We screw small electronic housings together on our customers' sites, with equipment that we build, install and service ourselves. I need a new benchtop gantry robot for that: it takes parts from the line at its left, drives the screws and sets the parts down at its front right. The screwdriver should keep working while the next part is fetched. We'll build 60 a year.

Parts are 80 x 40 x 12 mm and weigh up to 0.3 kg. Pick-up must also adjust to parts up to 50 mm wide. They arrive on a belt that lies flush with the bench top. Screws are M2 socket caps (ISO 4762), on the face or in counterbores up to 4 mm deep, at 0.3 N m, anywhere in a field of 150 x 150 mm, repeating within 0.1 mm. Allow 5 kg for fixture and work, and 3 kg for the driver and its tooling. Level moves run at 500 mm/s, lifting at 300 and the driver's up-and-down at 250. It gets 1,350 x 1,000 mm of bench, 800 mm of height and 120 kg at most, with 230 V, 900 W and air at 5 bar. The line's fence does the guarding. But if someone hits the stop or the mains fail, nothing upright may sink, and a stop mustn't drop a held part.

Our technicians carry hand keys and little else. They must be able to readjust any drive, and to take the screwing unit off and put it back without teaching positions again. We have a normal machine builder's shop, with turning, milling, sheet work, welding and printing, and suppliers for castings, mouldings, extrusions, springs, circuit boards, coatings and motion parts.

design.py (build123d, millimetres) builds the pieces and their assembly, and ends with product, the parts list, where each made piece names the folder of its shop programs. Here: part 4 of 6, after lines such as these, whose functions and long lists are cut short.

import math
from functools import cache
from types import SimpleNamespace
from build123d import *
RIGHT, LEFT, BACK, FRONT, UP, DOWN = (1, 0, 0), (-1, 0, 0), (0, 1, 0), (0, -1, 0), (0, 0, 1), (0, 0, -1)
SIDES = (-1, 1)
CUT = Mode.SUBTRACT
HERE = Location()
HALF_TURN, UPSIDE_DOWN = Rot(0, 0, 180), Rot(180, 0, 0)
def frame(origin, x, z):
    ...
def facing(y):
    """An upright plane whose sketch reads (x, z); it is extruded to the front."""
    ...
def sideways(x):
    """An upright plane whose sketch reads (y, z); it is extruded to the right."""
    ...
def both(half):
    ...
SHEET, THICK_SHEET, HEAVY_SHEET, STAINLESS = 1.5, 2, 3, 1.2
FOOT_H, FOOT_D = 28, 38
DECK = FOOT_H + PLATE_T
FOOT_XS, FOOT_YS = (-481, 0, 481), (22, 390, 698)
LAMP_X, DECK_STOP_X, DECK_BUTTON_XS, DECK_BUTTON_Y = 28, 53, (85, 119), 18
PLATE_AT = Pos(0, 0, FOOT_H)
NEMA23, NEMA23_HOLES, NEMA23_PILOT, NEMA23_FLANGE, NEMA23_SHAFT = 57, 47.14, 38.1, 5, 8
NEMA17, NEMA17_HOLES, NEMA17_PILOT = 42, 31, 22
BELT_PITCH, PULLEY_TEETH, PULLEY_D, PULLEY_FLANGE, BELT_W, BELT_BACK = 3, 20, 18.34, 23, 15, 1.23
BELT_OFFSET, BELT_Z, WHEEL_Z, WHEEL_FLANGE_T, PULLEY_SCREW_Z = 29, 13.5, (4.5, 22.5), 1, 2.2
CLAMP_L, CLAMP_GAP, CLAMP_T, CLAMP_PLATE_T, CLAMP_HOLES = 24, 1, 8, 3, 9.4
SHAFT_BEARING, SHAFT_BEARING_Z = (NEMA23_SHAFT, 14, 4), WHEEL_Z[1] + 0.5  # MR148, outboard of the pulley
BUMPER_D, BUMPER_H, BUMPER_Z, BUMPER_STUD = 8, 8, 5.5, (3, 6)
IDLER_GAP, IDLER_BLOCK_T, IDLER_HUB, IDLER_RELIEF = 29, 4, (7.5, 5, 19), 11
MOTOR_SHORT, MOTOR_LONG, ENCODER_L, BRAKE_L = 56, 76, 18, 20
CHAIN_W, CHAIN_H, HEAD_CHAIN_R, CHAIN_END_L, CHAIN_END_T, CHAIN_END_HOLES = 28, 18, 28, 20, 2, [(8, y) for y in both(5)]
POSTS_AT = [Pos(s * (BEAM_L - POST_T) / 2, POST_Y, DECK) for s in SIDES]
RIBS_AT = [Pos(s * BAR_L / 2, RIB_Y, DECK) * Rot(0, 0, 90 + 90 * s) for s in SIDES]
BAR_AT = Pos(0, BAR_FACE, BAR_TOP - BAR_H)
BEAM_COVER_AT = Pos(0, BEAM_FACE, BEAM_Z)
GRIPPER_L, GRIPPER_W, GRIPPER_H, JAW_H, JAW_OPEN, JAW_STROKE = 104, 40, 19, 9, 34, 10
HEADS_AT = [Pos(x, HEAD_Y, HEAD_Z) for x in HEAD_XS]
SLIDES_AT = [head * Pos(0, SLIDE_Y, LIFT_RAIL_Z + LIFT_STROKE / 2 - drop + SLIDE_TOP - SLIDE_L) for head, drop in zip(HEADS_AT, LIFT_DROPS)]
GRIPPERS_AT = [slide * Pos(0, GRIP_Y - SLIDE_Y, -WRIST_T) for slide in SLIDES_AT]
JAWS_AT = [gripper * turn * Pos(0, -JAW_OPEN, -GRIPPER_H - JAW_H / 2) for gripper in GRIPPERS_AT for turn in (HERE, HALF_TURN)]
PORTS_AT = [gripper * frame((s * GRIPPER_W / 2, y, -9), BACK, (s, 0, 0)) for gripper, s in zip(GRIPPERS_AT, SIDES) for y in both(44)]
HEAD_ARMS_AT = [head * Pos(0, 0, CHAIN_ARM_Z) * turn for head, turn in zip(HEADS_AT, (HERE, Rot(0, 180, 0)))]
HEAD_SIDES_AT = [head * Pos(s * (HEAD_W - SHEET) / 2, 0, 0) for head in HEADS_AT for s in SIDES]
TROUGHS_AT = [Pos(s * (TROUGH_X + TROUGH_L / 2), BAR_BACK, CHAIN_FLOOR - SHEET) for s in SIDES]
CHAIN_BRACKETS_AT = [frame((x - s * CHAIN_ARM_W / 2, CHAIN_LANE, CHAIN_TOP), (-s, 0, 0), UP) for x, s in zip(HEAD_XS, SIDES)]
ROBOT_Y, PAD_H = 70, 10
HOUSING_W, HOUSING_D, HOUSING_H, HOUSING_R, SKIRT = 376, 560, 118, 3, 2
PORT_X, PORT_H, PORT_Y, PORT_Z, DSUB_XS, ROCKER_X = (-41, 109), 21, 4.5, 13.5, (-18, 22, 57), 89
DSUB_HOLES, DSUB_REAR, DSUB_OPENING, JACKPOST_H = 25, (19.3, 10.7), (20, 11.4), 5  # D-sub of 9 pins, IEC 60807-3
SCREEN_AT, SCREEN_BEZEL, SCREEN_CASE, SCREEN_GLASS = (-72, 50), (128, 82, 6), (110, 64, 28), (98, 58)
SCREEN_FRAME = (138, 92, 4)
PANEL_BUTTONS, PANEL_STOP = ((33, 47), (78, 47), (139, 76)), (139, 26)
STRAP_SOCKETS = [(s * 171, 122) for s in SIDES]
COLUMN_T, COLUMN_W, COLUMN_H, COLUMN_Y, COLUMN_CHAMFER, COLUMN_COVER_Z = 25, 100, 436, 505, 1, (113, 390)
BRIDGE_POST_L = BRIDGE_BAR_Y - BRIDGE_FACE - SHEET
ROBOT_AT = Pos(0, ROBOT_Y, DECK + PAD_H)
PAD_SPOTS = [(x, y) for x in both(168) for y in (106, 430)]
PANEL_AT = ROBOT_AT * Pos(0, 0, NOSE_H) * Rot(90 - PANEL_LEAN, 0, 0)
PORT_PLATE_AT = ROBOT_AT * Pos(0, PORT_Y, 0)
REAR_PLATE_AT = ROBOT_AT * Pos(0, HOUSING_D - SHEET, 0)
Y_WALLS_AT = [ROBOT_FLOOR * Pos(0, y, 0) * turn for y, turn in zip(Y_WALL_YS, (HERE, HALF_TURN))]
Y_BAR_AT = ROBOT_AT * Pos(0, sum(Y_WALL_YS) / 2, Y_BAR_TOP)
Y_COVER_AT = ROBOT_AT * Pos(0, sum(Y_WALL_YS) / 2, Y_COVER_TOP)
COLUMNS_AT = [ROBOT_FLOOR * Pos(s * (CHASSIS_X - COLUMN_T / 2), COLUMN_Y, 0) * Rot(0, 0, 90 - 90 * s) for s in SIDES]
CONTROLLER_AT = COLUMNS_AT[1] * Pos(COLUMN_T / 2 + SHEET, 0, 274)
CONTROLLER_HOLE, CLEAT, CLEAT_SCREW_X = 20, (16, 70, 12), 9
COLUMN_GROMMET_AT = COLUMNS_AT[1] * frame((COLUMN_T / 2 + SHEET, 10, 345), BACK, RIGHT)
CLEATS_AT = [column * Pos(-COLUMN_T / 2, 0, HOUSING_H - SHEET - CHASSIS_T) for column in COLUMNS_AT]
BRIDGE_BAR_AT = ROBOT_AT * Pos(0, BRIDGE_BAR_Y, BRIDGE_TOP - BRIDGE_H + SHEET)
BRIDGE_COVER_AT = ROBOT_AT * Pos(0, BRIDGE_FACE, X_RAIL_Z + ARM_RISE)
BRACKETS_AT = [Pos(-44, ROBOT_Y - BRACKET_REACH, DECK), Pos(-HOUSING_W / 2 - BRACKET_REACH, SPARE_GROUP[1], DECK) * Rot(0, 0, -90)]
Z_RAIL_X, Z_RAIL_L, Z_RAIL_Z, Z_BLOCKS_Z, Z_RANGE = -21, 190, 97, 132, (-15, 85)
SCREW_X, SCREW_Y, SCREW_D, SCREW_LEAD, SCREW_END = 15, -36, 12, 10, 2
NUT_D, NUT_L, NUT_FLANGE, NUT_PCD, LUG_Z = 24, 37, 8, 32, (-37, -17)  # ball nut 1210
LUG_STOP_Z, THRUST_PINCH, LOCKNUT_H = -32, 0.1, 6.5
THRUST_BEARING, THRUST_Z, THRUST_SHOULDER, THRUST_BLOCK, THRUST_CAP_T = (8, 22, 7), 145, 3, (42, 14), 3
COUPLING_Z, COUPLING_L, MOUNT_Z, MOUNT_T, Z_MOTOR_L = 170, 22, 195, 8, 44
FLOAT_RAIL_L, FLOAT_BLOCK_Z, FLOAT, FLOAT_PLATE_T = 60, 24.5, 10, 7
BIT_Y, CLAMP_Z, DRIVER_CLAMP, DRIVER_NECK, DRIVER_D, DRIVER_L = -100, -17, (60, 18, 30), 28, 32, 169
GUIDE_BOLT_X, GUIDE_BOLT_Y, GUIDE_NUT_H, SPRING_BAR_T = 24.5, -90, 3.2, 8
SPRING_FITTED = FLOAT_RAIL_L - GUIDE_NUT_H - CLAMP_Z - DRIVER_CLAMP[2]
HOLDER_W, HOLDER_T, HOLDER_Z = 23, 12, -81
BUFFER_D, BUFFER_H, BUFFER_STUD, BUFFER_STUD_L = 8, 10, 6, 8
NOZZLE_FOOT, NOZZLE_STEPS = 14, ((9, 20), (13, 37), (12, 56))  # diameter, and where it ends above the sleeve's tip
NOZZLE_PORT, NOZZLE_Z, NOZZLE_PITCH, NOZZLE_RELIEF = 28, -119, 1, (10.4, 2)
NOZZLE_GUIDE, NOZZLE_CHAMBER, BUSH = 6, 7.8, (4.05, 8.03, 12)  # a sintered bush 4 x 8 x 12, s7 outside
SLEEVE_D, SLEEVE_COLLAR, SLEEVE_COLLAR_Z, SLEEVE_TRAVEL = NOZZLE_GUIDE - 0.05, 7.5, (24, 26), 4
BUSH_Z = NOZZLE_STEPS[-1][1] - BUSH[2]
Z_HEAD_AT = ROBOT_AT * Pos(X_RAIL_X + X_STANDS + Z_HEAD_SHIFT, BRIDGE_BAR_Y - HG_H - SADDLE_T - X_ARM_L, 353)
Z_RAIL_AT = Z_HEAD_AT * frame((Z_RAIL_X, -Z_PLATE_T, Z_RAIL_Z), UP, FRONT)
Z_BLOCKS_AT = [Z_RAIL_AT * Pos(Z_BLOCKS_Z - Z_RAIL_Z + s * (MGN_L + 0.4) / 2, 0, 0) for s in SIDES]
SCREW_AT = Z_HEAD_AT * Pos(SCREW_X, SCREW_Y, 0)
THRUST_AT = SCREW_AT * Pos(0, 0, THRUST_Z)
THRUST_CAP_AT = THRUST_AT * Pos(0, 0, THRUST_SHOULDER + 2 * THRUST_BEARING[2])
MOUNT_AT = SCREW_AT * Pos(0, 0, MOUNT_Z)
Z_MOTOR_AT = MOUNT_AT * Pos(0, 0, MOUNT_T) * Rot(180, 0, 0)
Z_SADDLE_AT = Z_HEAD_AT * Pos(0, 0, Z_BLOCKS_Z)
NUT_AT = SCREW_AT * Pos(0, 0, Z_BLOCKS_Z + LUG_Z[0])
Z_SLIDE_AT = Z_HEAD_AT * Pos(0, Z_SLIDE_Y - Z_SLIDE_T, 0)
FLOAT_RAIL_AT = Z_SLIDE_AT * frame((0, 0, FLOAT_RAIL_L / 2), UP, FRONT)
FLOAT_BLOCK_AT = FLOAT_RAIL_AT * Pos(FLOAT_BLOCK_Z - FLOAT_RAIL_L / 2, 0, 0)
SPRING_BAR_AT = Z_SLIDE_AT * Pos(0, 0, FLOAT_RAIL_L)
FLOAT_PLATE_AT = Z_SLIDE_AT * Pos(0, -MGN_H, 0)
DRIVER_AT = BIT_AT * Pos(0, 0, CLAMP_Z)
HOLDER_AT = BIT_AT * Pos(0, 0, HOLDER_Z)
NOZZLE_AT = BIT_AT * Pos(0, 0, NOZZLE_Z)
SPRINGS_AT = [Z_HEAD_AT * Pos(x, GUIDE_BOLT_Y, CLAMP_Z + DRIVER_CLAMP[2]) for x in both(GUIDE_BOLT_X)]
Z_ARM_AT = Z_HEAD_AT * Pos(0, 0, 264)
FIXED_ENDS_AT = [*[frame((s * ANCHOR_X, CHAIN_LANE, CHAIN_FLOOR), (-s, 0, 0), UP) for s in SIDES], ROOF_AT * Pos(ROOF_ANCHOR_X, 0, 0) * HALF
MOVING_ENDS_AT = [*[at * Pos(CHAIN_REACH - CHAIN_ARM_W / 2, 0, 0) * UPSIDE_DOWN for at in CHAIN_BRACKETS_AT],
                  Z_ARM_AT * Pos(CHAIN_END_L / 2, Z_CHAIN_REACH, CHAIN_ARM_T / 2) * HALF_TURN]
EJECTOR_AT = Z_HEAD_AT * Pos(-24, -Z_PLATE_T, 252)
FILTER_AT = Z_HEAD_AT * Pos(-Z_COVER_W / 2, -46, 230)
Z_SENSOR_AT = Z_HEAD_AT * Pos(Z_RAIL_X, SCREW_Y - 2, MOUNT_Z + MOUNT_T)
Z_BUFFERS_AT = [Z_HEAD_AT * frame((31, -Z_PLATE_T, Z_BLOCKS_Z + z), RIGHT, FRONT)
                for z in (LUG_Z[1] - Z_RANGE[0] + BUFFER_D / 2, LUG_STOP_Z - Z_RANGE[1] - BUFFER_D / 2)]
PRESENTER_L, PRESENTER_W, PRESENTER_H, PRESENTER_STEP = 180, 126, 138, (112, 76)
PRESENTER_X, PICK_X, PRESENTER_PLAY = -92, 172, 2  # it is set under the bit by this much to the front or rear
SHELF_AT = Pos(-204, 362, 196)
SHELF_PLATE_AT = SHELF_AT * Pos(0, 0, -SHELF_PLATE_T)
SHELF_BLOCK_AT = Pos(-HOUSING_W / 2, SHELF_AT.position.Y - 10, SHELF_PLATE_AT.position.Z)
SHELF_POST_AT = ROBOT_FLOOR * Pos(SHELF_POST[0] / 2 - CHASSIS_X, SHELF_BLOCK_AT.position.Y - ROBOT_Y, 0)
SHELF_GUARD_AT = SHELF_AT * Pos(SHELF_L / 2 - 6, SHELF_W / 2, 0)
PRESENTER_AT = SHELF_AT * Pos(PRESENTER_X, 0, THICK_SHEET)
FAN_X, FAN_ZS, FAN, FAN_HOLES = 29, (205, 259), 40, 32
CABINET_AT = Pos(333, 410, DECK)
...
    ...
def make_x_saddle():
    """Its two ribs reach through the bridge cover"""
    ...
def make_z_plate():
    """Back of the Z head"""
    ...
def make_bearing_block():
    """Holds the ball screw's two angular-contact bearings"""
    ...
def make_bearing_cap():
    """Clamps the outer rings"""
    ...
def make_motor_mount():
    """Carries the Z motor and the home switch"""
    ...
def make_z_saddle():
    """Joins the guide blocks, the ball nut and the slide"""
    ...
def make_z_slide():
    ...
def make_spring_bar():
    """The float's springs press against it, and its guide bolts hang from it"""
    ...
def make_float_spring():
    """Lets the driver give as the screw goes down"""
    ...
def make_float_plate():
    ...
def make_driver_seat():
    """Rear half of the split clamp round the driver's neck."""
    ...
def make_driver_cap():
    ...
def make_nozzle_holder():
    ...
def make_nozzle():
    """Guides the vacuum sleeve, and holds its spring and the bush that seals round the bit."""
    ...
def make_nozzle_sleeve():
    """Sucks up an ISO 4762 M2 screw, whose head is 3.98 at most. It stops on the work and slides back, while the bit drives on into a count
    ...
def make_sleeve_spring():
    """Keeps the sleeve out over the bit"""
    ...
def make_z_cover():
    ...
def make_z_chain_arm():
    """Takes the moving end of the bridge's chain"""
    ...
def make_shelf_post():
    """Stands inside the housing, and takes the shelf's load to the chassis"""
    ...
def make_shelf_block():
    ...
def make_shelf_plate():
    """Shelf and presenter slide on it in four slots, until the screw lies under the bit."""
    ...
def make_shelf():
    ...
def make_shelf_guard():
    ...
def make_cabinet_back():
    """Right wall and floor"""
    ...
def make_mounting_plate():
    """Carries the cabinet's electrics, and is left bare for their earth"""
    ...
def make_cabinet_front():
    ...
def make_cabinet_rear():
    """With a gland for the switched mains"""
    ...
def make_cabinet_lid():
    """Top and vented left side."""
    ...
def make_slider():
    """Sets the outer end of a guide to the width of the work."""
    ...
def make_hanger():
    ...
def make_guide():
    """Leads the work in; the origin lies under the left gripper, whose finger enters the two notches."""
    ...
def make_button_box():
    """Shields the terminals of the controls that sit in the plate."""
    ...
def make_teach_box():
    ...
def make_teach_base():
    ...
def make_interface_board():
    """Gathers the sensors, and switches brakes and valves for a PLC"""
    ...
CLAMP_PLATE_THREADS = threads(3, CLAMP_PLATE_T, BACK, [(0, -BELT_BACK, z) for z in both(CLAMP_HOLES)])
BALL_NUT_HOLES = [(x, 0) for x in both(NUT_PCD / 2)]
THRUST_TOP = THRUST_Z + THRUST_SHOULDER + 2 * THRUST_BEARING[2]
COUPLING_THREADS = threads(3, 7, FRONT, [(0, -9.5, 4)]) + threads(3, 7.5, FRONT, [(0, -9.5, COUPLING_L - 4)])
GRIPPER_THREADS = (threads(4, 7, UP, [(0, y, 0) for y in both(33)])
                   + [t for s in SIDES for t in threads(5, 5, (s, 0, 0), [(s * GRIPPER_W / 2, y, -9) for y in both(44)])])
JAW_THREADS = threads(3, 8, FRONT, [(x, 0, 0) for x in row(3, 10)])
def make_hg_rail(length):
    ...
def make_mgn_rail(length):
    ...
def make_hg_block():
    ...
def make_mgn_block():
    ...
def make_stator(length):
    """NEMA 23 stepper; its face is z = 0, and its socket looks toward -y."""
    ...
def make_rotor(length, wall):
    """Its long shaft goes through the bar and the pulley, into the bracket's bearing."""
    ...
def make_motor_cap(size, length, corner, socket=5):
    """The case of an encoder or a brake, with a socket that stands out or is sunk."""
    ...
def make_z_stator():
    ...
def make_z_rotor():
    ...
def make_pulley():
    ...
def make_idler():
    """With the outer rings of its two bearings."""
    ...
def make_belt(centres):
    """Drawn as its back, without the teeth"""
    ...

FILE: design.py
def make_clamp_plate():
    with BuildPart() as plate:
        block(both(CLAMP_L / 2), (-BELT_BACK - CLAMP_PLATE_T, -BELT_BACK), both(BELT_Z - CLAMP_GAP))
        holes(Plane.XY.offset(-BELT_W / 2), [(x, -BELT_BACK - 0.3) for x in row(7, BELT_PITCH)], 1.8, BELT_W)
        thread_holes(CLAMP_PLATE_THREADS)
    return plate.part


def make_inner_ring(size):
    bore_d, outside, width = size
    with BuildPart() as ring:
        disc(bore_d + 0.32 * (outside - bore_d), 0, width)
        disc(bore_d, 0, width, CUT)
    return ring.part


def make_outer_ring(size):
    """With balls, cage and seals."""
    bore_d, outside, width = size
    with BuildPart() as ring:
        disc(outside, 0, width)
        disc(bore_d + 0.32 * (outside - bore_d) + 0.1, 0, width, CUT)
        for z in (0, width - 0.3):
            disc(outside - 0.28 * (outside - bore_d), z, z + 0.3, CUT)
    return ring.part


def make_buffer():
    """A steel pin that is struck on its side; its polyurethane sleeve is drawn in one with it"""
    with BuildPart() as buffer:
        turned([(0, -BUFFER_STUD_L), (BUFFER_STUD / 2, -BUFFER_STUD_L), (BUFFER_STUD / 2, 0), (BUFFER_D / 2, 0), (BUFFER_D / 2, BUFFER_H, 1), (0, BUFFER_H)])
        hexagon(3, BUFFER_H - 3, BUFFER_H, CUT)
    return buffer.part


def make_bumper():
    with BuildPart() as bumper:
        stud, length = BUMPER_STUD
        turned([(0, -length), (stud / 2, -length), (stud / 2, 0), (BUMPER_D / 2, 0), (BUMPER_D / 2, BUMPER_H, 1), (0, BUMPER_H)])
    return bumper.part


def make_chain_end():
    """The chain's links hang between its cheeks, and the cables are tied to its comb."""
    r = CHAIN_H / 2
    with BuildPart() as end:
        block((0, CHAIN_END_L), both(CHAIN_W / 2), (0, CHAIN_END_T))
        for y in (3 - CHAIN_W / 2, CHAIN_W / 2):
            prism(facing(y), [(-r, 0, r - 1), (12, 0), (12, CHAIN_H, 3), (-r, CHAIN_H, r - 1)], 3)
        holes(facing(CHAIN_W / 2), [(0, r)], 5, CHAIN_W)
        holes(Plane.XY, CHAIN_END_HOLES, CLEARANCE[3], CHAIN_END_T)
        for y in row(3, 8):
            block((CHAIN_END_L - 5, CHAIN_END_L), (y - 1.5, y + 1.5), (0, CHAIN_END_T), mode=CUT)
    return end.part


def make_home_switch():
    with BuildPart() as switch:
        disc(8, -28, 0)
        disc(6, -33, -28)
    return switch.part


def make_nut(d, across_flats, height):
    with BuildPart() as nut:
        hexagon(across_flats, 0, height)
        disc(d, 0, height, CUT)
    return nut.part


def make_ball_screw():
    with BuildPart() as screw:
        disc(SCREW_D, SCREW_END, THRUST_Z + THRUST_SHOULDER)
        disc(THRUST_BEARING[0], THRUST_Z, THRUST_TOP + 7)
        disc(6, THRUST_TOP, COUPLING_Z + 10)
        block(both(4), (-4, -2.5), (COUPLING_Z, COUPLING_Z + 10), mode=CUT)
    return screw.part

def make_ball_nut():
    """Only the two flange holes that are used are drawn"""
    with BuildPart() as nut:
        disc(40, -NUT_FLANGE, 0)
        block(both(25), both(15), (-NUT_FLANGE, 0), mode=Mode.INTERSECT)
        disc(NUT_D, 0, NUT_L - NUT_FLANGE)
        disc(SCREW_D + 0.1, -NUT_FLANGE, NUT_L, CUT)
        holes(Plane.XY.offset(-NUT_FLANGE), BALL_NUT_HOLES, CLEARANCE[4], NUT_FLANGE)
    return nut.part


def make_coupling():
    with BuildPart() as coupling:
        disc(19, 0, COUPLING_L)
        for z in (8, 10.5, 13):
            turned([(6, z), (10, z), (10, z + 0.8), (6, z + 0.8)], CUT)
        disc(6, 0, COUPLING_L / 2, CUT)
        disc(5, COUPLING_L / 2, COUPLING_L, CUT)
        thread_holes(COUPLING_THREADS)
    return coupling.part


# ---------------------------------------------------------------- bought parts: grippers, driver, presenter

def make_gripper():
    with BuildPart() as body:
        block(both(GRIPPER_W / 2), both(GRIPPER_L / 2), (-GRIPPER_H + 0.1, 0))
        block(both(6.1), both(JAW_OPEN), (-GRIPPER_H, -GRIPPER_H + 3), mode=CUT)
        block(both(10.1), both(JAW_OPEN), (-GRIPPER_H + 2.9, -GRIPPER_H + 7.1), mode=CUT)
        for y in (2 - GRIPPER_L / 2, GRIPPER_L / 2):
            for x in both(8):
                prism(facing(y), [(x - 6, -3), (x, -8), (x + 6, -3)], 2, CUT)  # ends of the two cross-roller ways
                prism(facing(y), [(x - 6, -15), (x + 6, -15), (x, -10)], 2, CUT)
        block((GRIPPER_W / 2 - 4, GRIPPER_W), both(34), (-7, -3), mode=CUT)  # switch groove
        thread_holes(GRIPPER_THREADS)
    return body.part


def make_jaw():
    rack = 2 * JAW_OPEN - JAW_STROKE
    with BuildPart() as jaw:
        block(both(15), (0, 20), both(JAW_H / 2))
        block((-6, -0.2), (0, 20), (JAW_H / 2, JAW_H / 2 + 3))
        block((-10, -0.2), (0, rack), (JAW_H / 2 + 3, JAW_H / 2 + 7))
        thread_holes(JAW_THREADS)
    return jaw.part


def make_grip_switch():
    with BuildPart() as switch:
        block((GRIPPER_W / 2 - 4, GRIPPER_W / 2), (0, 22), (-7, -3))
    return switch.part


def claws(tube):
    return [(tube / 2 + out, z) for out, z in ((0.6, 0), (0.6, -3), (1.1, -3), (1.1, -5))]


def make_fitting(thread, stud, d, length):
    """Push-in fitting for 4 mm tube."""
    with BuildPart() as fitting:
        disc(thread, -stud, 0)
        hexagon(d - 1, 0, 4)
        disc(d, 4, length)
        disc(thread / 2.5, -stud, length, CUT)
        disc(4, 5, length, CUT)
        bore(HERE, [Pos(0, 0, length)], *claws(4))
    return fitting.part


def make_collet(tube):
    """The fitting's release collar, with the claws that keep it in."""
    with BuildPart() as collet:
        turned([(tube / 2, 3), (tube / 2 + 3, 3), (tube / 2 + 3, 0), *claws(tube), (tube / 2, -5)])
    return collet.part


def make_driver():
    with BuildPart() as driver:
        turned([(0, 20), (4.05, 20), (4.05, 0), (DRIVER_NECK / 2, 0), (DRIVER_NECK / 2, DRIVER_CLAMP[2]), (DRIVER_D / 2, DRIVER_CLAMP[2]),
                (DRIVER_D / 2, DRIVER_L - 16, 3), (8, DRIVER_L - 12), (8, DRIVER_L), (6.5, DRIVER_L), (6.5, DRIVER_L + 30, 1), (0, DRIVER_L + 30)])
    return driver.part


def make_driver_nose():
    """The clutch's adjusting ring."""
    with BuildPart() as ring:
        turned([(4.05, 0), (11.5, 0), (11.5, -9), (9, -14), (4.05, -14)])
    return ring.part


def make_spindle():
    with BuildPart() as spindle:
        turned([(0, 19.9), (4, 19.9), (4, -14.1), (7.5, -14.1), (7.5, -23, 1), (2, -23), (2, -5), (0, -5)])
    return spindle.part


def make_bit():
    """1.5 mm hexagon. A screw that is sucked onto it stands with its head half a millimetre out of the sleeve."""
    tip = NOZZLE_Z - CLAMP_Z + 0.5
    with BuildPart() as bit:
        turned([(0, -5), (2, -5), (2, tip + NOZZLE_PORT + 4), (1, tip + NOZZLE_PORT + 2), (1, tip + 3), (0, tip + 3)])
        hexagon(1.5, tip, tip + 3)
    return bit.part


def presenter_side():
    step_x, step_z = PRESENTER_STEP
    return [(0, 0), (PRESENTER_L, 0), (PRESENTER_L, step_z, 2), (step_x, step_z, 2), (step_x, PRESENTER_H, 7), (0, PRESENTER_H, 7)]


PRESENTER_THREADS = threads(4, 10, DOWN, PRESENTER_FEET)
PRESENTER_HEADS = ((21, 132), (101, 132), (106, 84), (134, 69), (8, 42), (175, 42))


def make_presenter():
    half, (step_x, step_z) = PRESENTER_W / 2 - SHEET, PRESENTER_STEP
    with BuildPart() as case:
        prism(facing(half), presenter_side(), 2 * half)
        block((40, 92), both(half - 3), (PRESENTER_H - 50, PRESENTER_H), mode=CUT)  # hopper
        rod(13, (20, 36, PRESENTER_H), DOWN, 2, CUT)
        block((step_x, step_x + 1.5), (14, 52), (100, 128))  # counter
        block((PRESENTER_L - 3, PRESENTER_L), both(14), (38, step_z), mode=CUT)
        thread_holes(PRESENTER_THREADS)
    return case.part


def make_presenter_side():
    with BuildPart() as side:
        prism(facing(SHEET / 2), presenter_side(), SHEET)
    return side.part


def make_presenter_lid():
    with BuildPart() as lid:
        block((40, 92), both(PRESENTER_W / 2 - SHEET - 3), (PRESENTER_H - 2, PRESENTER_H + 0.5))
        block((55, 77), (3 - PRESENTER_W / 2 + SHEET, 14 - PRESENTER_W / 2), (PRESENTER_H, PRESENTER_H + 2))
    return lid.part


def make_presenter_rail():
    """Vibrating rail, hold-down plate and separating station."""
    step_x, step_z = PRESENTER_STEP
    with BuildPart() as rail:
        block((step_x + 2.5, 150), both(9), (step_z, step_z + 6))
        block((step_x + 4, 142), both(3), (step_z + 6, step_z + 21))
        block((step_x + 8, 136), (-8, 8), (step_z + 12, step_z + 18))
        block((146, PRESENTER_L), both(30), (step_z, step_z + 4), r=3)
        for x, y in ((152, -20), (152, 20), (160, -10), (160, 10)):
            rod(5.5, (x, y, step_z + 4), UP, 3)
        rod(2.2, (PICK_X, 0, step_z + 4), DOWN, 4, CUT)
    return rail.part


def make_presenter_eye():
    with BuildPart() as eye:
        block(both(4), both(5), (0, 7), r=1)
    return eye.part


def make_stud(d, height):
    """A screw head or knob that shows on a bought unit."""
    with BuildPart() as stud:
        turned([(0, 0), (d / 2, 0), (d / 2, height, min(height / 2, d / 4)), (0, height)])
    return stud.part


# ---------------------------------------------------------------- bought parts: controls and electrics

SCREEN_THREADS = threads(3, 4.5, DOWN, square(119, 0, 73))
SUPPLY_THREADS = threads(4, 6, DOWN, SUPPLY_BASE) + threads(4, 6, BACK, SUPPLY_SIDE)
FAN_THREADS = threads(3, 10, DOWN, square(FAN_HOLES))


def make_screen():
    (width, height, depth), (case_w, case_h, case_d) = SCREEN_BEZEL, SCREEN_CASE
    with BuildPart() as screen:
        block(both(width / 2), both(height / 2), (0, depth), r=3)
        chamfer(screen.edges().group_by(Axis.Z)[-1], 1)
        block(both(case_w / 2), both(case_h / 2), (-case_d, 0), r=1)
        block(both(SCREEN_GLASS[0] / 2), both(SCREEN_GLASS[1] / 2), (depth - 2, depth), mode=CUT)
        thread_holes(SCREEN_THREADS)
    return screen.part


def make_screen_frame():
    width, height, depth = SCREEN_FRAME
    with BuildPart() as rim:
        block(both(width / 2), both(height / 2), (0, depth), r=3)
        chamfer(rim.edges().group_by(Axis.Z)[-1], 1.5)
        block(both(SCREEN_BEZEL[0] / 2), both(SCREEN_BEZEL[1] / 2), (0, depth), r=3, mode=CUT)
    return rim.part


def make_glass():
    with BuildPart() as glass:
        block(both(SCREEN_GLASS[0] / 2), both(SCREEN_GLASS[1] / 2), (SCREEN_BEZEL[2] - 2, SCREEN_BEZEL[2] - 1))
    return glass.part


def make_bezel(thread, bezel, depth, height=2.5):
    """The fixed part of a button, lamp or socket that goes through a round hole."""
    with BuildPart() as body:
        turned([(0, -depth), (thread / 2 - 1.5, -depth), (thread / 2 - 1.5, 4 - depth), (thread / 2, 4 - depth), (thread / 2, 0), (bezel / 2, 0),
                (bezel / 2, height, 1), (0, height)])
    return body.part


def make_mushroom(d):
    with BuildPart() as head:
        turned([(0, 0), (0.3 * d, 0), (0.3 * d, 4), (d / 2, 6), (d / 2, 14, 3), (0.27 * d, 15), (0.27 * d, 14), (0, 14)])
    return head.part


DSUB_SHELL = [(-8.4, 4.2, 2), (-7.2, -4.2, 2), (7.2, -4.2, 2), (8.4, 4.2, 2)]
HOOD_Z, THUMB_SCREW_L = (1 + JACKPOST_H, 16, 36), 13.5  # the hood's foot, shoulders and end


def make_dsub():
    with BuildPart() as socket:
        block(both(15.4), both(6.2), (0, 1), r=1.5)
        prism(Plane.XY.offset(1), DSUB_SHELL, 5)
        block(*[both(size / 2) for size in DSUB_REAR], (-9, 0), r=1.5)
        holes(Plane.XY.offset(2), [(x, 1.4) for x in row(5, 2.77)] + [(x, -1.4) for x in row(4, 2.77)], 1.1, 4)
        holes(Plane.XY, [(x, 0) for x in both(DSUB_HOLES / 2)], 3.1, 1)
    return socket.part


def make_jackpost():
    with BuildPart() as jackpost:
        hexagon(5, 0, JACKPOST_H)
        disc(3, -1 - HEAVY_SHEET, 0)
        disc(3, 1, JACKPOST_H, CUT)
    return jackpost.part


def make_dsub_plug():
    foot, shoulder, end = HOOD_Z
    side = [(16, foot), (16, shoulder, 1), (9.5, shoulder), (9.5, end - 7, 3), (7, end, 2)]
    with BuildPart() as plug:
        prism(facing(7), side + [(-c[0], *c[1:]) for c in reversed(side)], 14)
        block(both(9.2), both(5), (1.5, foot), r=2)
        prism(Plane.XY, DSUB_SHELL, foot, CUT)
        holes(Plane.XY, [(x, 0) for x in both(DSUB_HOLES / 2)], 3.2, shoulder)
    return plug.part


def make_thumb_screw():
    with BuildPart() as screw:
        turned([(0, -THUMB_SCREW_L), (1.5, -THUMB_SCREW_L), (1.5, 0), (2.75, 0), (2.75, 14, 1), (0, 14)])
    return screw.part


def make_rocker():
    with BuildPart() as rocker:
        block(both(10.5), both(7.5), (0, 2), r=1)
        block(both(9.5), both(6.35), (-17, 0))
        prism(facing(5), [(-8, 2), (8, 2), (8, 5), (0, 3), (-8, 3)], 10)
        for s in SIDES:
            prism(facing(3), [(s * 9.5, -HEAVY_SHEET), (s * 10.1, -HEAVY_SHEET), (s * 9.5, -9)], 6)  # catches
    return rocker.part


def make_inlet():
    with BuildPart() as inlet:
        prism(Plane.XY, [(-24, -4, 3), (-14, -18, 3), (14, -18, 3), (24, -4, 3), (24, 4, 3), (14, 18, 3), (-14, 18, 3), (-24, 4, 3)], 3)
        block(both(13.7), both(15.7), (-24, 0), r=3)
        block(both(12), (-3, 13), (-14, 3), r=2, mode=CUT)
        holes(Plane.XY, [(x, 0) for x in both(20)], CLEARANCE[3], 3)
    return inlet.part


def make_gland():
    """Grips its cables in a seal with one hole for each, which is drawn as one bore"""
    with BuildPart() as gland:
        disc(GLAND_D, -GLAND_STUB, 0)
        hexagon(36, 0, 5)
        turned([(0, 5), (17, 5), (17, GLAND_L, 4), (0, GLAND_L)])
        hexagon(36, 9, 18)
        disc(24, -GLAND_STUB, GLAND_L, CUT)
    return gland.part


def make_clip(d):
    half, toe = d / 2 + 2, CLIP_HOLE + 6
    with BuildPart() as clip:
        prism(sideways(-6), [(-half, 0), (toe, 0), (toe, 3), (half, 3), (half, CLIP_LIFT + half, half - 1), (-half, CLIP_LIFT + half, half - 1)], 12)
        holes(sideways(-6), [(0, CLIP_LIFT)], d, 12)
        holes(Plane.XY, [(0, CLIP_HOLE)], CLEARANCE[4], 3)
    return clip.part


def make_earth_tab():
    with BuildPart() as tab:
        disc(8, 0, 1)
        block(both(3.15), both(0.4), (1, 10))  # 6.3 x 0.8 blade
    return tab.part


def make_grommet(hole):
    r = hole / 2
    with BuildPart() as grommet:
        turned([(r - 2, 2), (r + 2, 2), (r + 2, 0), (r, 0), (r, -THICK_SHEET), (r + 1.5, -THICK_SHEET), (r, -THICK_SHEET - 2), (r - 2, -THICK_SHEET - 2)])
    return grommet.part


def make_din_rail(length):
    side = [(13.5, 0), (13.5, DIN_H - 1), (17.5, DIN_H - 1), (17.5, DIN_H), (12.5, DIN_H), (12.5, 1)]
    with BuildPart() as rail:
        prism(sideways(-length / 2), side + [(-y, z) for y, z in reversed(side)], length)
        holes(Plane.XY, [(x, 0) for x in both(length / 2 - 15)], CLEARANCE[4], 1)
    return rail.part


def make_din_unit(width, length, height):
    """A stepped case with a terminal ledge on each side, and two catches for the rail."""
    side = [(17, DIN_H - 1), (17.6, DIN_H - 1), (17.6, DIN_H)]
    ledge = [(17.6, 4), (length / 2, 4), (length / 2, 0.7 * height), (length / 2 - 12, 0.7 * height), (length / 2 - 12, height)]
    half = [*reversed(side), *ledge]
    with BuildPart() as unit:
        prism(sideways(-width / 2), half + [(-y, z) for y, z in reversed(half)], width)
        holes(Plane.XY.offset(0.7 * height - 3), [(x, y) for x in row(int(width // 8), 8) for y in both(length / 2 - 6)], 4.4, 3)
    return unit.part


def make_drive():
    with BuildPart() as drive:
        block(both(60), both(17), (0, 3))
        block(both(51), both(17), (3, 68))
        for z in range(12, 64, 8):
            block(both(51), (-17, -11), (z, z + 4), mode=CUT)  # cooling fins
        holes(Plane.XY, [(x, 0) for x in both(DRIVE_HOLES / 2)], CLEARANCE[4], 3)
    return drive.part


def make_drive_plugs():
    with BuildPart() as plugs:
        block(both(46), (2, 13), (68, 78))
        holes(Plane.XY.offset(74), [(x, 7.5) for x in row(12, 7.5)], 3.5, 4)
    return plugs.part


def make_supply():
    length, width, height = SUPPLY
    with BuildPart() as supply:
        block(both(length / 2), both(width / 2), (0, height))
        block((length / 2 - 16, length / 2), both(width / 2 - 8), (16, height), mode=CUT)  # terminal ledge
        slots(Plane.XY.offset(height - 1), [((x, -40), (x, 40)) for x in row(10, 16)], 5, 1)
        thread_holes(SUPPLY_THREADS)
    return supply.part


def make_fan():
    with BuildPart() as fan:
        block(both(FAN / 2), both(FAN / 2), (0, 10), r=3)
        disc(FAN - 3, 0, 10, CUT)
        disc(20, 1, 10)
        with PolarLocations(0, 4, 45):
            block((9, FAN / 2), both(1), (8, 10))
        with PolarLocations(0, 7):
            prism(sideways(9), [(-4, 1.5), (-3, 1.5), (4, 7), (3, 7)], 8.5)
        thread_holes(FAN_THREADS)
    return fan.part


def make_standoff(d, across_flats, length, stud):
    with BuildPart() as standoff:
        hexagon(across_flats, 0, length)
        disc(d, -stud, 0)
        disc(d, length - 2 * d, length, CUT)
    return standoff.part


def make_sleeve(d, bore_d, height):
    with BuildPart() as sleeve:
        disc(d, 0, height)
        disc(bore_d, 0, height, CUT)
    return sleeve.part


def make_clinch_nut():
    with BuildPart() as nut:
        disc(6.3, 0, 1.5)
        disc(CLINCH_HOLE, -0.9, 0)
        disc(3, -0.9, 1.5, CUT)
    return nut.part


def make_earth_lug():
    with BuildPart() as lug:
        disc(8, -1, 0)
        block((0, 14), both(2), (-1, 0))
        block((8, 16), both(2.5), (-1, 4))
        disc(4.3, -1, 0, CUT)
    return lug.part


def make_controller():
    with BuildPart() as controller:
        block((0, 46), both(COLUMN_W / 2), (0, 110))
        fillet(controller.edges().filter_by(Axis.Z).group_by(Axis.X)[-1], 6)
        holes(sideways(0), [(y, 55) for y in both(37)], CLEARANCE[4], 3)
        holes(sideways(3), [(y, 55) for y in both(37)], 8.5, 43)
        plain(CONTROLLER_AT, [COLUMN_GROMMET_AT * UPSIDE_DOWN], CONTROLLER_HOLE + 6, 6)  # its leads are clamped in this recess
    return controller.part


def make_part_sensor():
    with BuildPart() as sensor:
        block(both(6), (-5, 6), (0, 3), r=1)
        block(both(5), (-17, -5), (0, 22), r=1)
        disc(CLEARANCE[4], 0, 3, CUT)
    return sensor.part


def make_link():
    """Mated 25-pin hoods on a foot, between robot and cabinet."""
    with BuildPart() as link:
        block((-20, -4), both(39), (0, 3), r=2)
        for x in (-27, -14, -1):
            prism(sideways(x), oblong(both(27), (0, 32), 3), 12)
        prism(sideways(-27), oblong(both(22), (3, 28), 3), 50)
        holes(Plane.XY, [(-12, y) for y in both(33)], CLEARANCE[4], 3)
    return link.part


# ---------------------------------------------------------------- bought parts: air and feet

ELBOW_MOUTH = frame((ELBOW_L, 0, ELBOW_REACH), BACK, RIGHT)
REGULATOR_THREADS = [t for port, out in zip(AIR_PORTS, (FRONT, BACK)) for t in threads(G14, 9, out, [port], G14_PITCH)]


def make_regulator():
    with BuildPart() as regulator:
        block(both(20), both(20), (-45, 0), r=7)
        turned([(0, 0), (14, 0), (14, 11), (12, 11), (12, 42, 2), (0, 42)])
        rod(14, (-20, 0, -16), LEFT, 6)
        thread_holes(REGULATOR_THREADS)
    return regulator.part


def make_elbow():
    """Push-in elbow for 8 mm tube."""
    with BuildPart() as elbow:
        disc(G14, -7, 0)
        hexagon(17, 0, 3)
        disc(12, 3, ELBOW_REACH)
        rod(13, (-7, 0, ELBOW_REACH), RIGHT, ELBOW_L + 7)
        disc(6, -7, ELBOW_REACH, CUT)
        rod(8, (-4, 0, ELBOW_REACH), RIGHT, ELBOW_L + 4, CUT)
        bore(HERE, [ELBOW_MOUTH], *claws(8))
    return elbow.part


def make_gauge():
    with BuildPart() as gauge:
        turned([(0, 0), (16, 0), (19, 4), (19, 24, 2), (17, 24), (17, 23), (0, 23)])
    return gauge.part


def make_bowl():
    with BuildPart() as bowl:
        turned([(13, 0), (15, 0), (15, -50, 8), (5, -52), (5, -62), (0, -62), (0, -48), (13, -48, 6)])
    return bowl.part


def make_manifold():
    with BuildPart() as manifold:
        block(both(48), both(28), (0, 20))
        rod(14, (-30, -28, 10), FRONT, 12)  # push-in port for 8 mm tube
        holes(Plane.XY, [(x, 0) for x in both(42)], CLEARANCE[4], 20)
    return manifold.part


def make_valve(ports):
    with BuildPart() as valve:
        block(both(9), both(28), (20, 47))
        block(both(10), (28, 58), (22, 50), r=2)  # coil
        for y in ports:
            rod(10, (0, y, 47), UP, 12)
    return valve.part


def make_ejector():
    with BuildPart() as ejector:
        block(both(9), (-14, 0), both(16))
        rod(9, (0, -14, 0), FRONT, 6)
        holes(facing(0), [(0, z) for z in both(10)], CLEARANCE[3], 14)
    return ejector.part


def make_filter():
    with BuildPart() as housing:
        rod(22, (-14, -22, 0), BACK, 44)
        rod(11, (-14, -30, 0), BACK, 60)
        block((-3, 0), both(6), (-6, 22))
        block((-6, 0), both(6), (-6, 6))
        holes(sideways(-3), [(0, 17)], CLEARANCE[3], 3)
    return housing.part


def make_foot():
    with BuildPart() as foot:
        turned([(3.3, 0), (FOOT_D / 2, 0), (FOOT_D / 2 - 4, -FOOT_H, 4), (7, -FOOT_H), (7, -6), (3.3, -6)])
    return foot.part


# ---------------------------------------------------------------- assembly

SHAFT_BEARINGS_AT = [a.pulley * Pos(0, 0, SHAFT_BEARING_Z) for a in AXES]
SLOT_NUTS_AT = [frame(at.position, BACK, RIGHT) for at in behind(SLOT_SCREWS, HANGER_T + INFEED_BAR_W - NUT_CHANNEL[1])]
THRUST_RINGS_AT = [THRUST_AT * Pos(0, 0, THRUST_SHOULDER + k * THRUST_BEARING[2]) for k in range(2)]
PANEL_FACE = PANEL_AT * Pos(0, 0, SHEET)
BUTTONS_AT = [PANEL_FACE * Pos(*p) for p in PANEL_BUTTONS] + [Pos(x, DECK_BUTTON_Y, DECK) for x in DECK_BUTTON_XS]
STOP_AT, DECK_STOP_AT, LAMP_AT = PANEL_FACE * Pos(*PANEL_STOP), Pos(DECK_STOP_X, DECK_BUTTON_Y, DECK), Pos(LAMP_X, DECK_BUTTON_Y, DECK)
STRAPS_AT = [ROBOT_AT * Pos(x, y, HOUSING_H) for x, y in STRAP_SOCKETS]
KEYS_AT = [TEACH_AT * Pos(x, y, TEACH_H) for x, y in TEACH_KEYS]
NOZZLE_FITTING_AT = NOZZLE_AT * frame((NOZZLE_STEPS[1][0] / 2, 0, NOZZLE_PORT), BACK, RIGHT)
SLEEVE_SPRING_AT = NOZZLE_AT * Pos(0, 0, SLEEVE_COLLAR_Z[1])
VALVES_AT, VALVE_PORTS = [MANIFOLD_AT * Pos(x, 0, 0) for x in row(3, 22)], both(9)
PLC, LOGIC_SUPPLY, CONTACTOR, TERMINALS, EARTH_BLOCK, SAFETY_RELAY = (130, 88, 66), (70, 88, 62), (45, 60, 66), (40, 50, 42), (48, 50, 42), (23, 88, 84)

if __name__ == "__main__":
    arm, finger, hanger, guide, slider = make_saddle_arm(), make_finger(), make_hanger(), make_guide(), make_slider()
    clamp, clamp_plate, idler, tension_block = make_belt_clamp(), make_clamp_plate(), make_idler(), make_tension_block()
    pulley_bracket, stop_block, trough, cleat, front_bracket = make_pulley_bracket(), make_stop_block(), make_chain_trough(), make_rear_cleat(), make_front_bracket()
    rib, saddle, lift_plate, lift_slide, wrist = make_post_rib(), make_traverse_saddle(), make_lift_plate(), make_lift_slide(), make_wrist_plate()
    head_cover, head_side, chain_arm, y_wall, column = make_head_cover(), make_head_side(), make_chain_arm(), make_y_wall(), make_column()
    column_cover, float_spring, board, chain_bracket = make_column_cover(), make_float_spring(), make_interface_board(), make_chain_bracket()
    hg_block, mgn_block, pulley, buffer, home_switch = make_hg_block(), make_mgn_block(), make_pulley(), make_buffer(), make_home_switch()
    long_stator, short_stator, bumper, chain_end = make_stator(MOTOR_LONG), make_stator(MOTOR_SHORT), make_bumper(), make_chain_end()
    encoder, fine_nut, foot, drive = make_motor_cap(NEMA23, ENCODER_L, 16), make_nut(8, 13, 4), make_foot(), make_drive()
    bezel, cap, key, clinch_nut = make_bezel(16, 20, 24), make_stud(13, 2), make_bezel(7, 11, 18, 3), make_clinch_nut()

    assembly = Compound(children=[
        PLATE_AT * make_base_plate(),  # Base plate-1
        *[Pos(x, y, FOOT_H) * foot for x in FOOT_XS for y in FOOT_YS],  # Foot
        POSTS_AT[0] * make_left_post(),  # Left post-1
        POSTS_AT[1] * make_right_post(),  # Right post-1
        *[at * rib for at in RIBS_AT],  # Post rib
        BAR_AT * make_beam_bar(),  # Beam bar-1
        BEAM_COVER_AT * make_beam_cover(),  # Beam cover-1
        BEAM_COVER_AT * make_beam_strip(),  # Beam strip-1
        *[at * trough for at in TROUGHS_AT],  # Chain trough
        *[at * chain_end for at in FIXED_ENDS_AT[:2] + MOVING_ENDS_AT[:2]],  # Head chain end
        *[at * chain_end for at in FIXED_ENDS_AT[2:] + MOVING_ENDS_AT[2:]],  # Bridge chain end
        *[at * make_nut(3, 5.5, 2.4) for at in behind(ANCHOR_SCREWS, CHAIN_END_T + SHEET)],  # Anchor nut
        *[at * saddle for at in SADDLES_AT],  # Traverse saddle
        *[at * arm for at in ARMS_AT],  # Saddle arm

        *[at * lift_plate for at in HEADS_AT],  # Lift plate
        *[at * lift_slide for at in SLIDES_AT],  # Lift slide
        *[at * wrist for at in GRIPPERS_AT],  # Wrist plate
        *[at * finger for at in JAWS_AT],  # Finger
        *[at * head_cover for at in HEADS_AT],  # Head cover
        *[at * head_side for at in HEAD_SIDES_AT],  # Head side
        *[at * chain_arm for at in HEAD_ARMS_AT],  # Chain arm
        *[at * chain_bracket for at in CHAIN_BRACKETS_AT],  # Chain bracket
        *[at * make_gripper() for at in GRIPPERS_AT],  # Gripper
        *[at * make_jaw() for at in JAWS_AT],  # Jaw
        *[at * make_grip_switch() for at in GRIPPERS_AT],  # Grip switch
        *[at * make_fitting(5, 3.5, 9, 14) for at in PORTS_AT],  # Fitting
        *[at * Pos(0, 0, 14) * make_collet(4) for at in PORTS_AT],  # Fitting collar

        RAILS[0][0] * make_hg_rail(BEAM_RAIL_L),  # Beam rail-1
        *[a.at * make_hg_rail(LIFT_RAIL_L) for a in LIFTS],  # Lift rail
        Y_AXIS.at * make_hg_rail(Y_RAIL_L),  # Y rail-1
        X_AXIS.at * make_hg_rail(X_RAIL_L),  # X rail-1
        *[at * hg_block for a in AXES for at in a.blocks],  # Guide block
        *[a.motor * long_stator for a in TRAVERSES],  # Traverse motor
        *[a.motor * make_rotor(MOTOR_LONG, a.wall) for a in TRAVERSES],  # Traverse rotor
        *[a.motor * Pos(0, 0, -MOTOR_LONG) * encoder for a in TRAVERSES],  # Traverse encoder
        *[a.motor * short_stator for a in LIFTS],  # Lift motor
        *[a.motor * make_rotor(MOTOR_SHORT, a.wall) for a in LIFTS],  # Lift rotor
        *[a.motor * Pos(0, 0, -MOTOR_SHORT) * make_motor_cap(NEMA23, BRAKE_L, 17) for a in LIFTS],  # Lift brake
        *[a.motor * Pos(0, 0, -MOTOR_SHORT - BRAKE_L) * encoder for a in LIFTS],  # Lift encoder
        *[a.motor * short_stator for a in (Y_AXIS, X_AXIS)],  # Axis motor
        *[a.motor * make_rotor(MOTOR_SHORT, a.wall) for a in (Y_AXIS, X_AXIS)],  # Axis rotor
        *[a.motor * Pos(0, 0, -MOTOR_SHORT) * encoder for a in (Y_AXIS, X_AXIS)],  # Axis encoder
        *[a.pulley * pulley for a in AXES],  # Pulley
        *[a.pulley * pulley_bracket for a in AXES],  # Pulley bracket
        *[at * make_inner_ring(SHAFT_BEARING) for at in SHAFT_BEARINGS_AT],  # Shaft inner ring
        *[at * make_outer_ring(SHAFT_BEARING) for at in SHAFT_BEARINGS_AT],  # Shaft outer ring
        *[a.pulley * make_belt(a.centres) for a in TRAVERSES],  # Traverse belt
        *[a.pulley * make_belt(a.centres) for a in LIFTS],  # Lift belt
        Y_AXIS.pulley * make_belt(Y_AXIS.centres),  # Y belt-1
        X_AXIS.pulley * make_belt(X_AXIS.centres),  # X belt-1
        *[a.clamp * clamp for a in AXES],  # Belt clamp
        *[a.clamp * clamp_plate for a in AXES],  # Clamp plate
        *[a.idler * tension_block for a in AXES],  # Tension block
        *[a.idler * Pos(0, 0, IDLER_BLOCK_T) * make_sleeve(*IDLER_HUB) for a in AXES],  # Idler hub
        *[a.idler * idler for a in AXES],  # Idler
        *[at * stop_block for at in STOP_BLOCKS_AT],  # Stop block
        *[at * bumper for at in BUMPERS.places],  # Bumper
        *[at * buffer for at in Z_BUFFERS_AT],  # Buffer
        *[at * home_switch for at in [a.sensor for a in AXES] + [Z_SENSOR_AT * Pos(0, 0, -MOUNT_T - 4) * UPSIDE_DOWN]],  # Home switch
        *[at * fine_nut for at in [a.sensor * Pos(0, 0, -a.wall) * UPSIDE_DOWN for a in AXES] + [Z_SENSOR_AT]],  # Switch nut

        *[Pos(x, ROBOT_Y + y, DECK) * make_sleeve(30, CLEARANCE[6], PAD_H) for x, y in PAD_SPOTS],  # Robot pad
        ROBOT_AT * make_chassis(),  # Chassis-1
        ROBOT_AT * make_nose(),  # Nose-1
        PANEL_AT * make_panel(),  # Panel-1
        ROBOT_AT * make_left_housing(),  # Left housing-1
        ROBOT_AT * make_right_housing(),  # Right housing-1
        PORT_PLATE_AT * make_port_plate(),  # Port plate-1
        REAR_PLATE_AT * make_rear_plate(),  # Rear plate-1
        *[at * cleat for at in CLEATS_AT],  # Rear cleat
        CARRIER_AT * make_supply_carrier(),  # Supply carrier-1

        *[at * front_bracket for at in BRACKETS_AT],  # Front bracket
        *[at * y_wall for at in Y_WALLS_AT],  # Y wall
        Y_BAR_AT * make_y_bar(),  # Y bar-1
        Y_SADDLE_AT * make_y_saddle(),  # Y saddle-1
        Y_COVER_AT * make_y_cover(),  # Y cover-1
        TABLE_AT * make_table(),  # Table-1
        NEST_AT * make_nest(),  # Nest-1
        *[at * column for at in COLUMNS_AT],  # Column
        *[at * column_cover for at in COLUMNS_AT],  # Column cover
        BRIDGE_BAR_AT * make_bridge_bar(),  # Bridge bar-1
        *[at * make_standoff(4, 7, BRIDGE_POST_L, 8) for at in BRIDGE_POSTS_AT],  # Cover standoff
        BRIDGE_COVER_AT * make_bridge_cover(),  # Bridge cover-1
        BRIDGE_COVER_AT * make_bridge_strip(),  # Bridge strip-1
        X_SADDLE_AT * make_x_saddle(),  # X saddle-1

        Z_HEAD_AT * make_z_plate(),  # Z plate-1
        Z_RAIL_AT * make_mgn_rail(Z_RAIL_L),  # Z rail-1
        *[at * mgn_block for at in Z_BLOCKS_AT],  # Z block
        THRUST_AT * make_bearing_block(),  # Bearing block-1
        *[at * make_inner_ring(THRUST_BEARING) for at in THRUST_RINGS_AT],  # Thrust inner ring
        *[at * make_outer_ring(THRUST_BEARING) for at in THRUST_RINGS_AT],  # Thrust outer ring
        THRUST_CAP_AT * make_bearing_cap(),  # Bearing cap-1
        SCREW_AT * make_ball_screw(),  # Ball screw-1
        NUT_AT * make_ball_nut(),  # Ball nut-1
        THRUST_CAP_AT * make_nut(8, 14, LOCKNUT_H),  # Bearing locknut-1
        SCREW_AT * Pos(0, 0, COUPLING_Z) * make_coupling(),  # Coupling-1
        MOUNT_AT * make_motor_mount(),  # Motor mount-1
        Z_MOTOR_AT * make_z_stator(),  # Z motor-1
        Z_MOTOR_AT * make_z_rotor(),  # Z rotor-1
        Z_MOTOR_AT * Pos(0, 0, -Z_MOTOR_L) * HALF_TURN * make_motor_cap(NEMA17, 16, 4, -2),  # Z brake-1
        Z_MOTOR_AT * Pos(0, 0, -Z_MOTOR_L - 16) * HALF_TURN * make_motor_cap(NEMA17, 12, 4, -2),  # Z encoder-1
        Z_SADDLE_AT * make_z_saddle(),  # Z saddle-1
        Z_SLIDE_AT * make_z_slide(),  # Z slide-1
        FLOAT_RAIL_AT * make_mgn_rail(FLOAT_RAIL_L),  # Float rail-1
        FLOAT_BLOCK_AT * mgn_block,  # Float block-1
        SPRING_BAR_AT * make_spring_bar(),  # Spring bar-1
        *[at * float_spring for at in SPRINGS_AT],  # Float spring
        *[at * Pos(0, 0, SPRING_FITTED) * make_nut(4, 7, GUIDE_NUT_H) for at in SPRINGS_AT],  # Guide nut
        FLOAT_PLATE_AT * make_float_plate(),  # Float plate-1
        DRIVER_AT * make_driver_seat(),  # Driver seat-1
        DRIVER_AT * make_driver_cap(),  # Driver cap-1
        DRIVER_AT * make_driver(),  # Driver-1
        DRIVER_AT * make_driver_nose(),  # Clutch ring-1
        DRIVER_AT * make_spindle(),  # Spindle-1
        DRIVER_AT * make_bit(),  # Bit-1
        HOLDER_AT * make_nozzle_holder(),  # Nozzle holder-1
        NOZZLE_AT * make_nozzle(),  # Nozzle-1
        NOZZLE_AT * make_nozzle_sleeve(),  # Nozzle sleeve-1
        SLEEVE_SPRING_AT * make_sleeve_spring(),  # Sleeve spring-1
        NOZZLE_AT * Pos(0, 0, BUSH_Z) * make_sleeve(BUSH[1], BUSH[0], BUSH[2]),  # Nozzle bush-1
        HOLDER_AT * Pos(0, 0, HOLDER_T) * Rot(0, 0, 30) * make_nut(12, 18, 6),  # Nozzle nut-1
        NOZZLE_FITTING_AT * make_fitting(3, 2.5, 8, 15),  # Nozzle fitting-1
        EJECTOR_AT * make_ejector(),  # Ejector-1
        FILTER_AT * make_filter(),  # Filter-1
        Z_HEAD_AT * make_z_cover(),  # Z cover-1
        Z_ARM_AT * make_z_chain_arm(),  # Z chain arm-1
        CONTROLLER_AT * make_controller(),  # Driver controller-1

        SHELF_POST_AT * make_shelf_post(),  # Shelf post-1
        SHELF_BLOCK_AT * make_shelf_block(),  # Shelf block-1
        SHELF_PLATE_AT * make_shelf_plate(),  # Shelf plate-1
        SHELF_AT * make_shelf(),  # Shelf-1
        SHELF_GUARD_AT * make_shelf_guard(),  # Shelf guard-1
        PRESENTER_AT * make_presenter(),  # Presenter-1
        *[PRESENTER_AT * Pos(0, y, 0) * make_presenter_side() for y in both((PRESENTER_W - SHEET) / 2)],  # Presenter side
        PRESENTER_AT * make_presenter_lid(),  # Presenter lid-1
        PRESENTER_AT * make_presenter_rail(),  # Presenter rail-1
        *[PRESENTER_AT * Pos(PICK_X, y, PRESENTER_STEP[1]) * make_presenter_eye() for y in both(35)],  # Presenter eye
        PRESENTER_AT * Pos(20, 36, PRESENTER_H - 2) * make_stud(13, 4),  # Presenter knob-1
        *[at * make_stud(5, 1.2) for at in spots(PRESENTER_AT, FRONT, [(x, -PRESENTER_W / 2, z) for x, z in PRESENTER_HEADS])],  # Presenter rivet
        PRESENTER_AT * frame((0, 0, 50), BACK, LEFT) * make_stud(8, 14),  # Presenter plug-1

        PANEL_FACE * Pos(*SCREEN_AT) * make_screen(),  # Screen-1
        PANEL_FACE * Pos(*SCREEN_AT) * make_screen_frame(),  # Screen frame-1
        PANEL_FACE * Pos(*SCREEN_AT) * make_glass(),  # Screen glass-1
        *[at * bezel for at in BUTTONS_AT],  # Button
        BUTTONS_AT[0] * Pos(0, 0, 2.5) * cap,  # Green cap-1
        BUTTONS_AT[1] * Pos(0, 0, 2.5) * cap,  # Blue cap-1
        BUTTONS_AT[2] * Pos(0, 0, 2.5) * cap,  # Yellow cap-1
        *[at * Pos(0, 0, 2.5) * cap for at in BUTTONS_AT[3:]],  # Steel cap
        *[at * Pos(0, 0, -SHEET) * UPSIDE_DOWN * make_nut(16, 19, 3) for at in BUTTONS_AT[:3]],  # Button nut
        STOP_AT * make_bezel(22, 28, 36, 8),  # Stop switch-1
        STOP_AT * Pos(0, 0, 8) * make_mushroom(34),  # Stop mushroom-1
        STOP_AT * Pos(0, 0, -SHEET) * UPSIDE_DOWN * make_nut(22, 26, 5),  # Stop nut-1
        DECK_STOP_AT * make_bezel(16, 22, 28, 12),  # Deck stop switch-1
        DECK_STOP_AT * Pos(0, 0, 12) * make_mushroom(22),  # Deck mushroom-1
        LAMP_AT * make_bezel(16, 19, 18),  # Lamp-1
        *[at * make_bezel(8, 16, 12) for at in STRAPS_AT],  # Strap socket
        *[at * Pos(0, 0, -SHEET) * UPSIDE_DOWN * fine_nut for at in STRAPS_AT],  # Strap nut
        *[at * make_dsub() for at in DSUBS_AT],  # Socket
        DSUBS_AT[2] * make_dsub_plug(),  # Teach plug-1
        *[at * make_jackpost() for at in JACKPOSTS_AT],  # Jackpost
        *[DSUBS_AT[2] * Pos(x, 0, HOOD_Z[1]) * make_thumb_screw() for x in both(DSUB_HOLES / 2)],  # Plug screw
        PORT_PLATE_AT * frame((ROCKER_X, 0, PORT_Z), RIGHT, FRONT) * make_rocker(),  # Power switch-1
        BUTTON_BOX_AT * make_button_box(),  # Button box-1
        TEACH_AT * make_teach_box(),  # Teach box-1
        TEACH_AT * make_teach_base(),  # Teach base-1
        *[at * key for at in KEYS_AT],  # Key
        *[at * Pos(0, 0, 3) * make_stud(7, 6) for at in KEYS_AT],  # Key cap
        *[at * Pos(0, 0, -TEACH_WALL) * UPSIDE_DOWN * make_nut(7, 9, 2) for at in KEYS_AT],  # Key nut
        *[at * make_part_sensor() for at in PART_SENSORS_AT],  # Part sensor

        CABINET_AT * make_cabinet_back(),  # Cabinet back-1
        CABINET_AT * make_mounting_plate(),  # Mounting plate-1
        CABINET_AT * make_cabinet_front(),  # Cabinet front-1
        CABINET_REAR_AT * make_cabinet_rear(),  # Cabinet rear-1
        CABINET_AT * make_cabinet_lid(),  # Cabinet lid-1
        *[at * make_fan() for at in FANS_AT],  # Fan
        ROBOT_DIN_AT * make_din_rail(DIN_LONG),  # Long DIN rail-1
        *[at * make_din_rail(DIN_SHORT) for at in CABINET_DINS_AT],  # Short DIN rail
        *[at * make_din_unit(*PLC) for at in PLCS_AT],  # PLC
        LOGIC_SUPPLY_AT * make_din_unit(*LOGIC_SUPPLY),  # Logic supply-1
        CONTACTOR_AT * make_din_unit(*CONTACTOR),  # Contactor-1
        *[at * make_din_unit(*TERMINALS) for at in TERMINALS_AT],  # Terminal block
        *[at * make_din_unit(*EARTH_BLOCK) for at in EARTH_BLOCKS_AT],  # Earth block
        SAFETY_RELAY_AT * make_din_unit(*SAFETY_RELAY),  # Safety relay-1
        *[at * drive for at in DRIVES_AT],  # Stepper drive
        *[at * make_drive_plugs() for at in DRIVES_AT],  # Drive terminal
        *[at * make_supply() for at in SUPPLIES_AT],  # Motor supply
        *[at * board for at in BOARDS_AT],  # Interface board
        *[at * make_standoff(3, 5.5, BOARD_LIFT, 5) for at in BOARD_POSTS_AT[:4]],  # Board standoff
        *[at * make_sleeve(CLINCH_HOLE, 3, BOARD_LIFT) for at in BOARD_POSTS_AT[4:]],  # Clinch standoff
        INLET_AT * make_inlet(),  # Mains inlet-1
        *[at * make_earth_lug() for at in EARTH_SCREWS.places],  # Earth lug
        *[at * make_earth_tab() for at in EARTH_TABS_AT.values()],  # Earth tab
        *[at * Rot(0, 0, 30) * make_gland() for at in GLANDS_AT],  # Gland
        *[at * Pos(0, 0, -wall) * UPSIDE_DOWN * Rot(0, 0, 30) * make_nut(GLAND_D, 36, 4) for at, wall in zip(GLANDS_AT, GLAND_WALLS)],  # Gland nut
        *[at * make_clip(LOOM_D) for at in CLIPS_AT[:2]],  # Cable clip
        *[at * make_clip(HARNESS_D) for at in CLIPS_AT[2:4]],  # Post clip
        *[at * make_clip(HARNESS_D) for at in CLIPS_AT[4:]],  # Plate clip
        *[at * clinch_nut for places in CLINCH_NUTS_AT.values() for at in places],  # Clinch nut
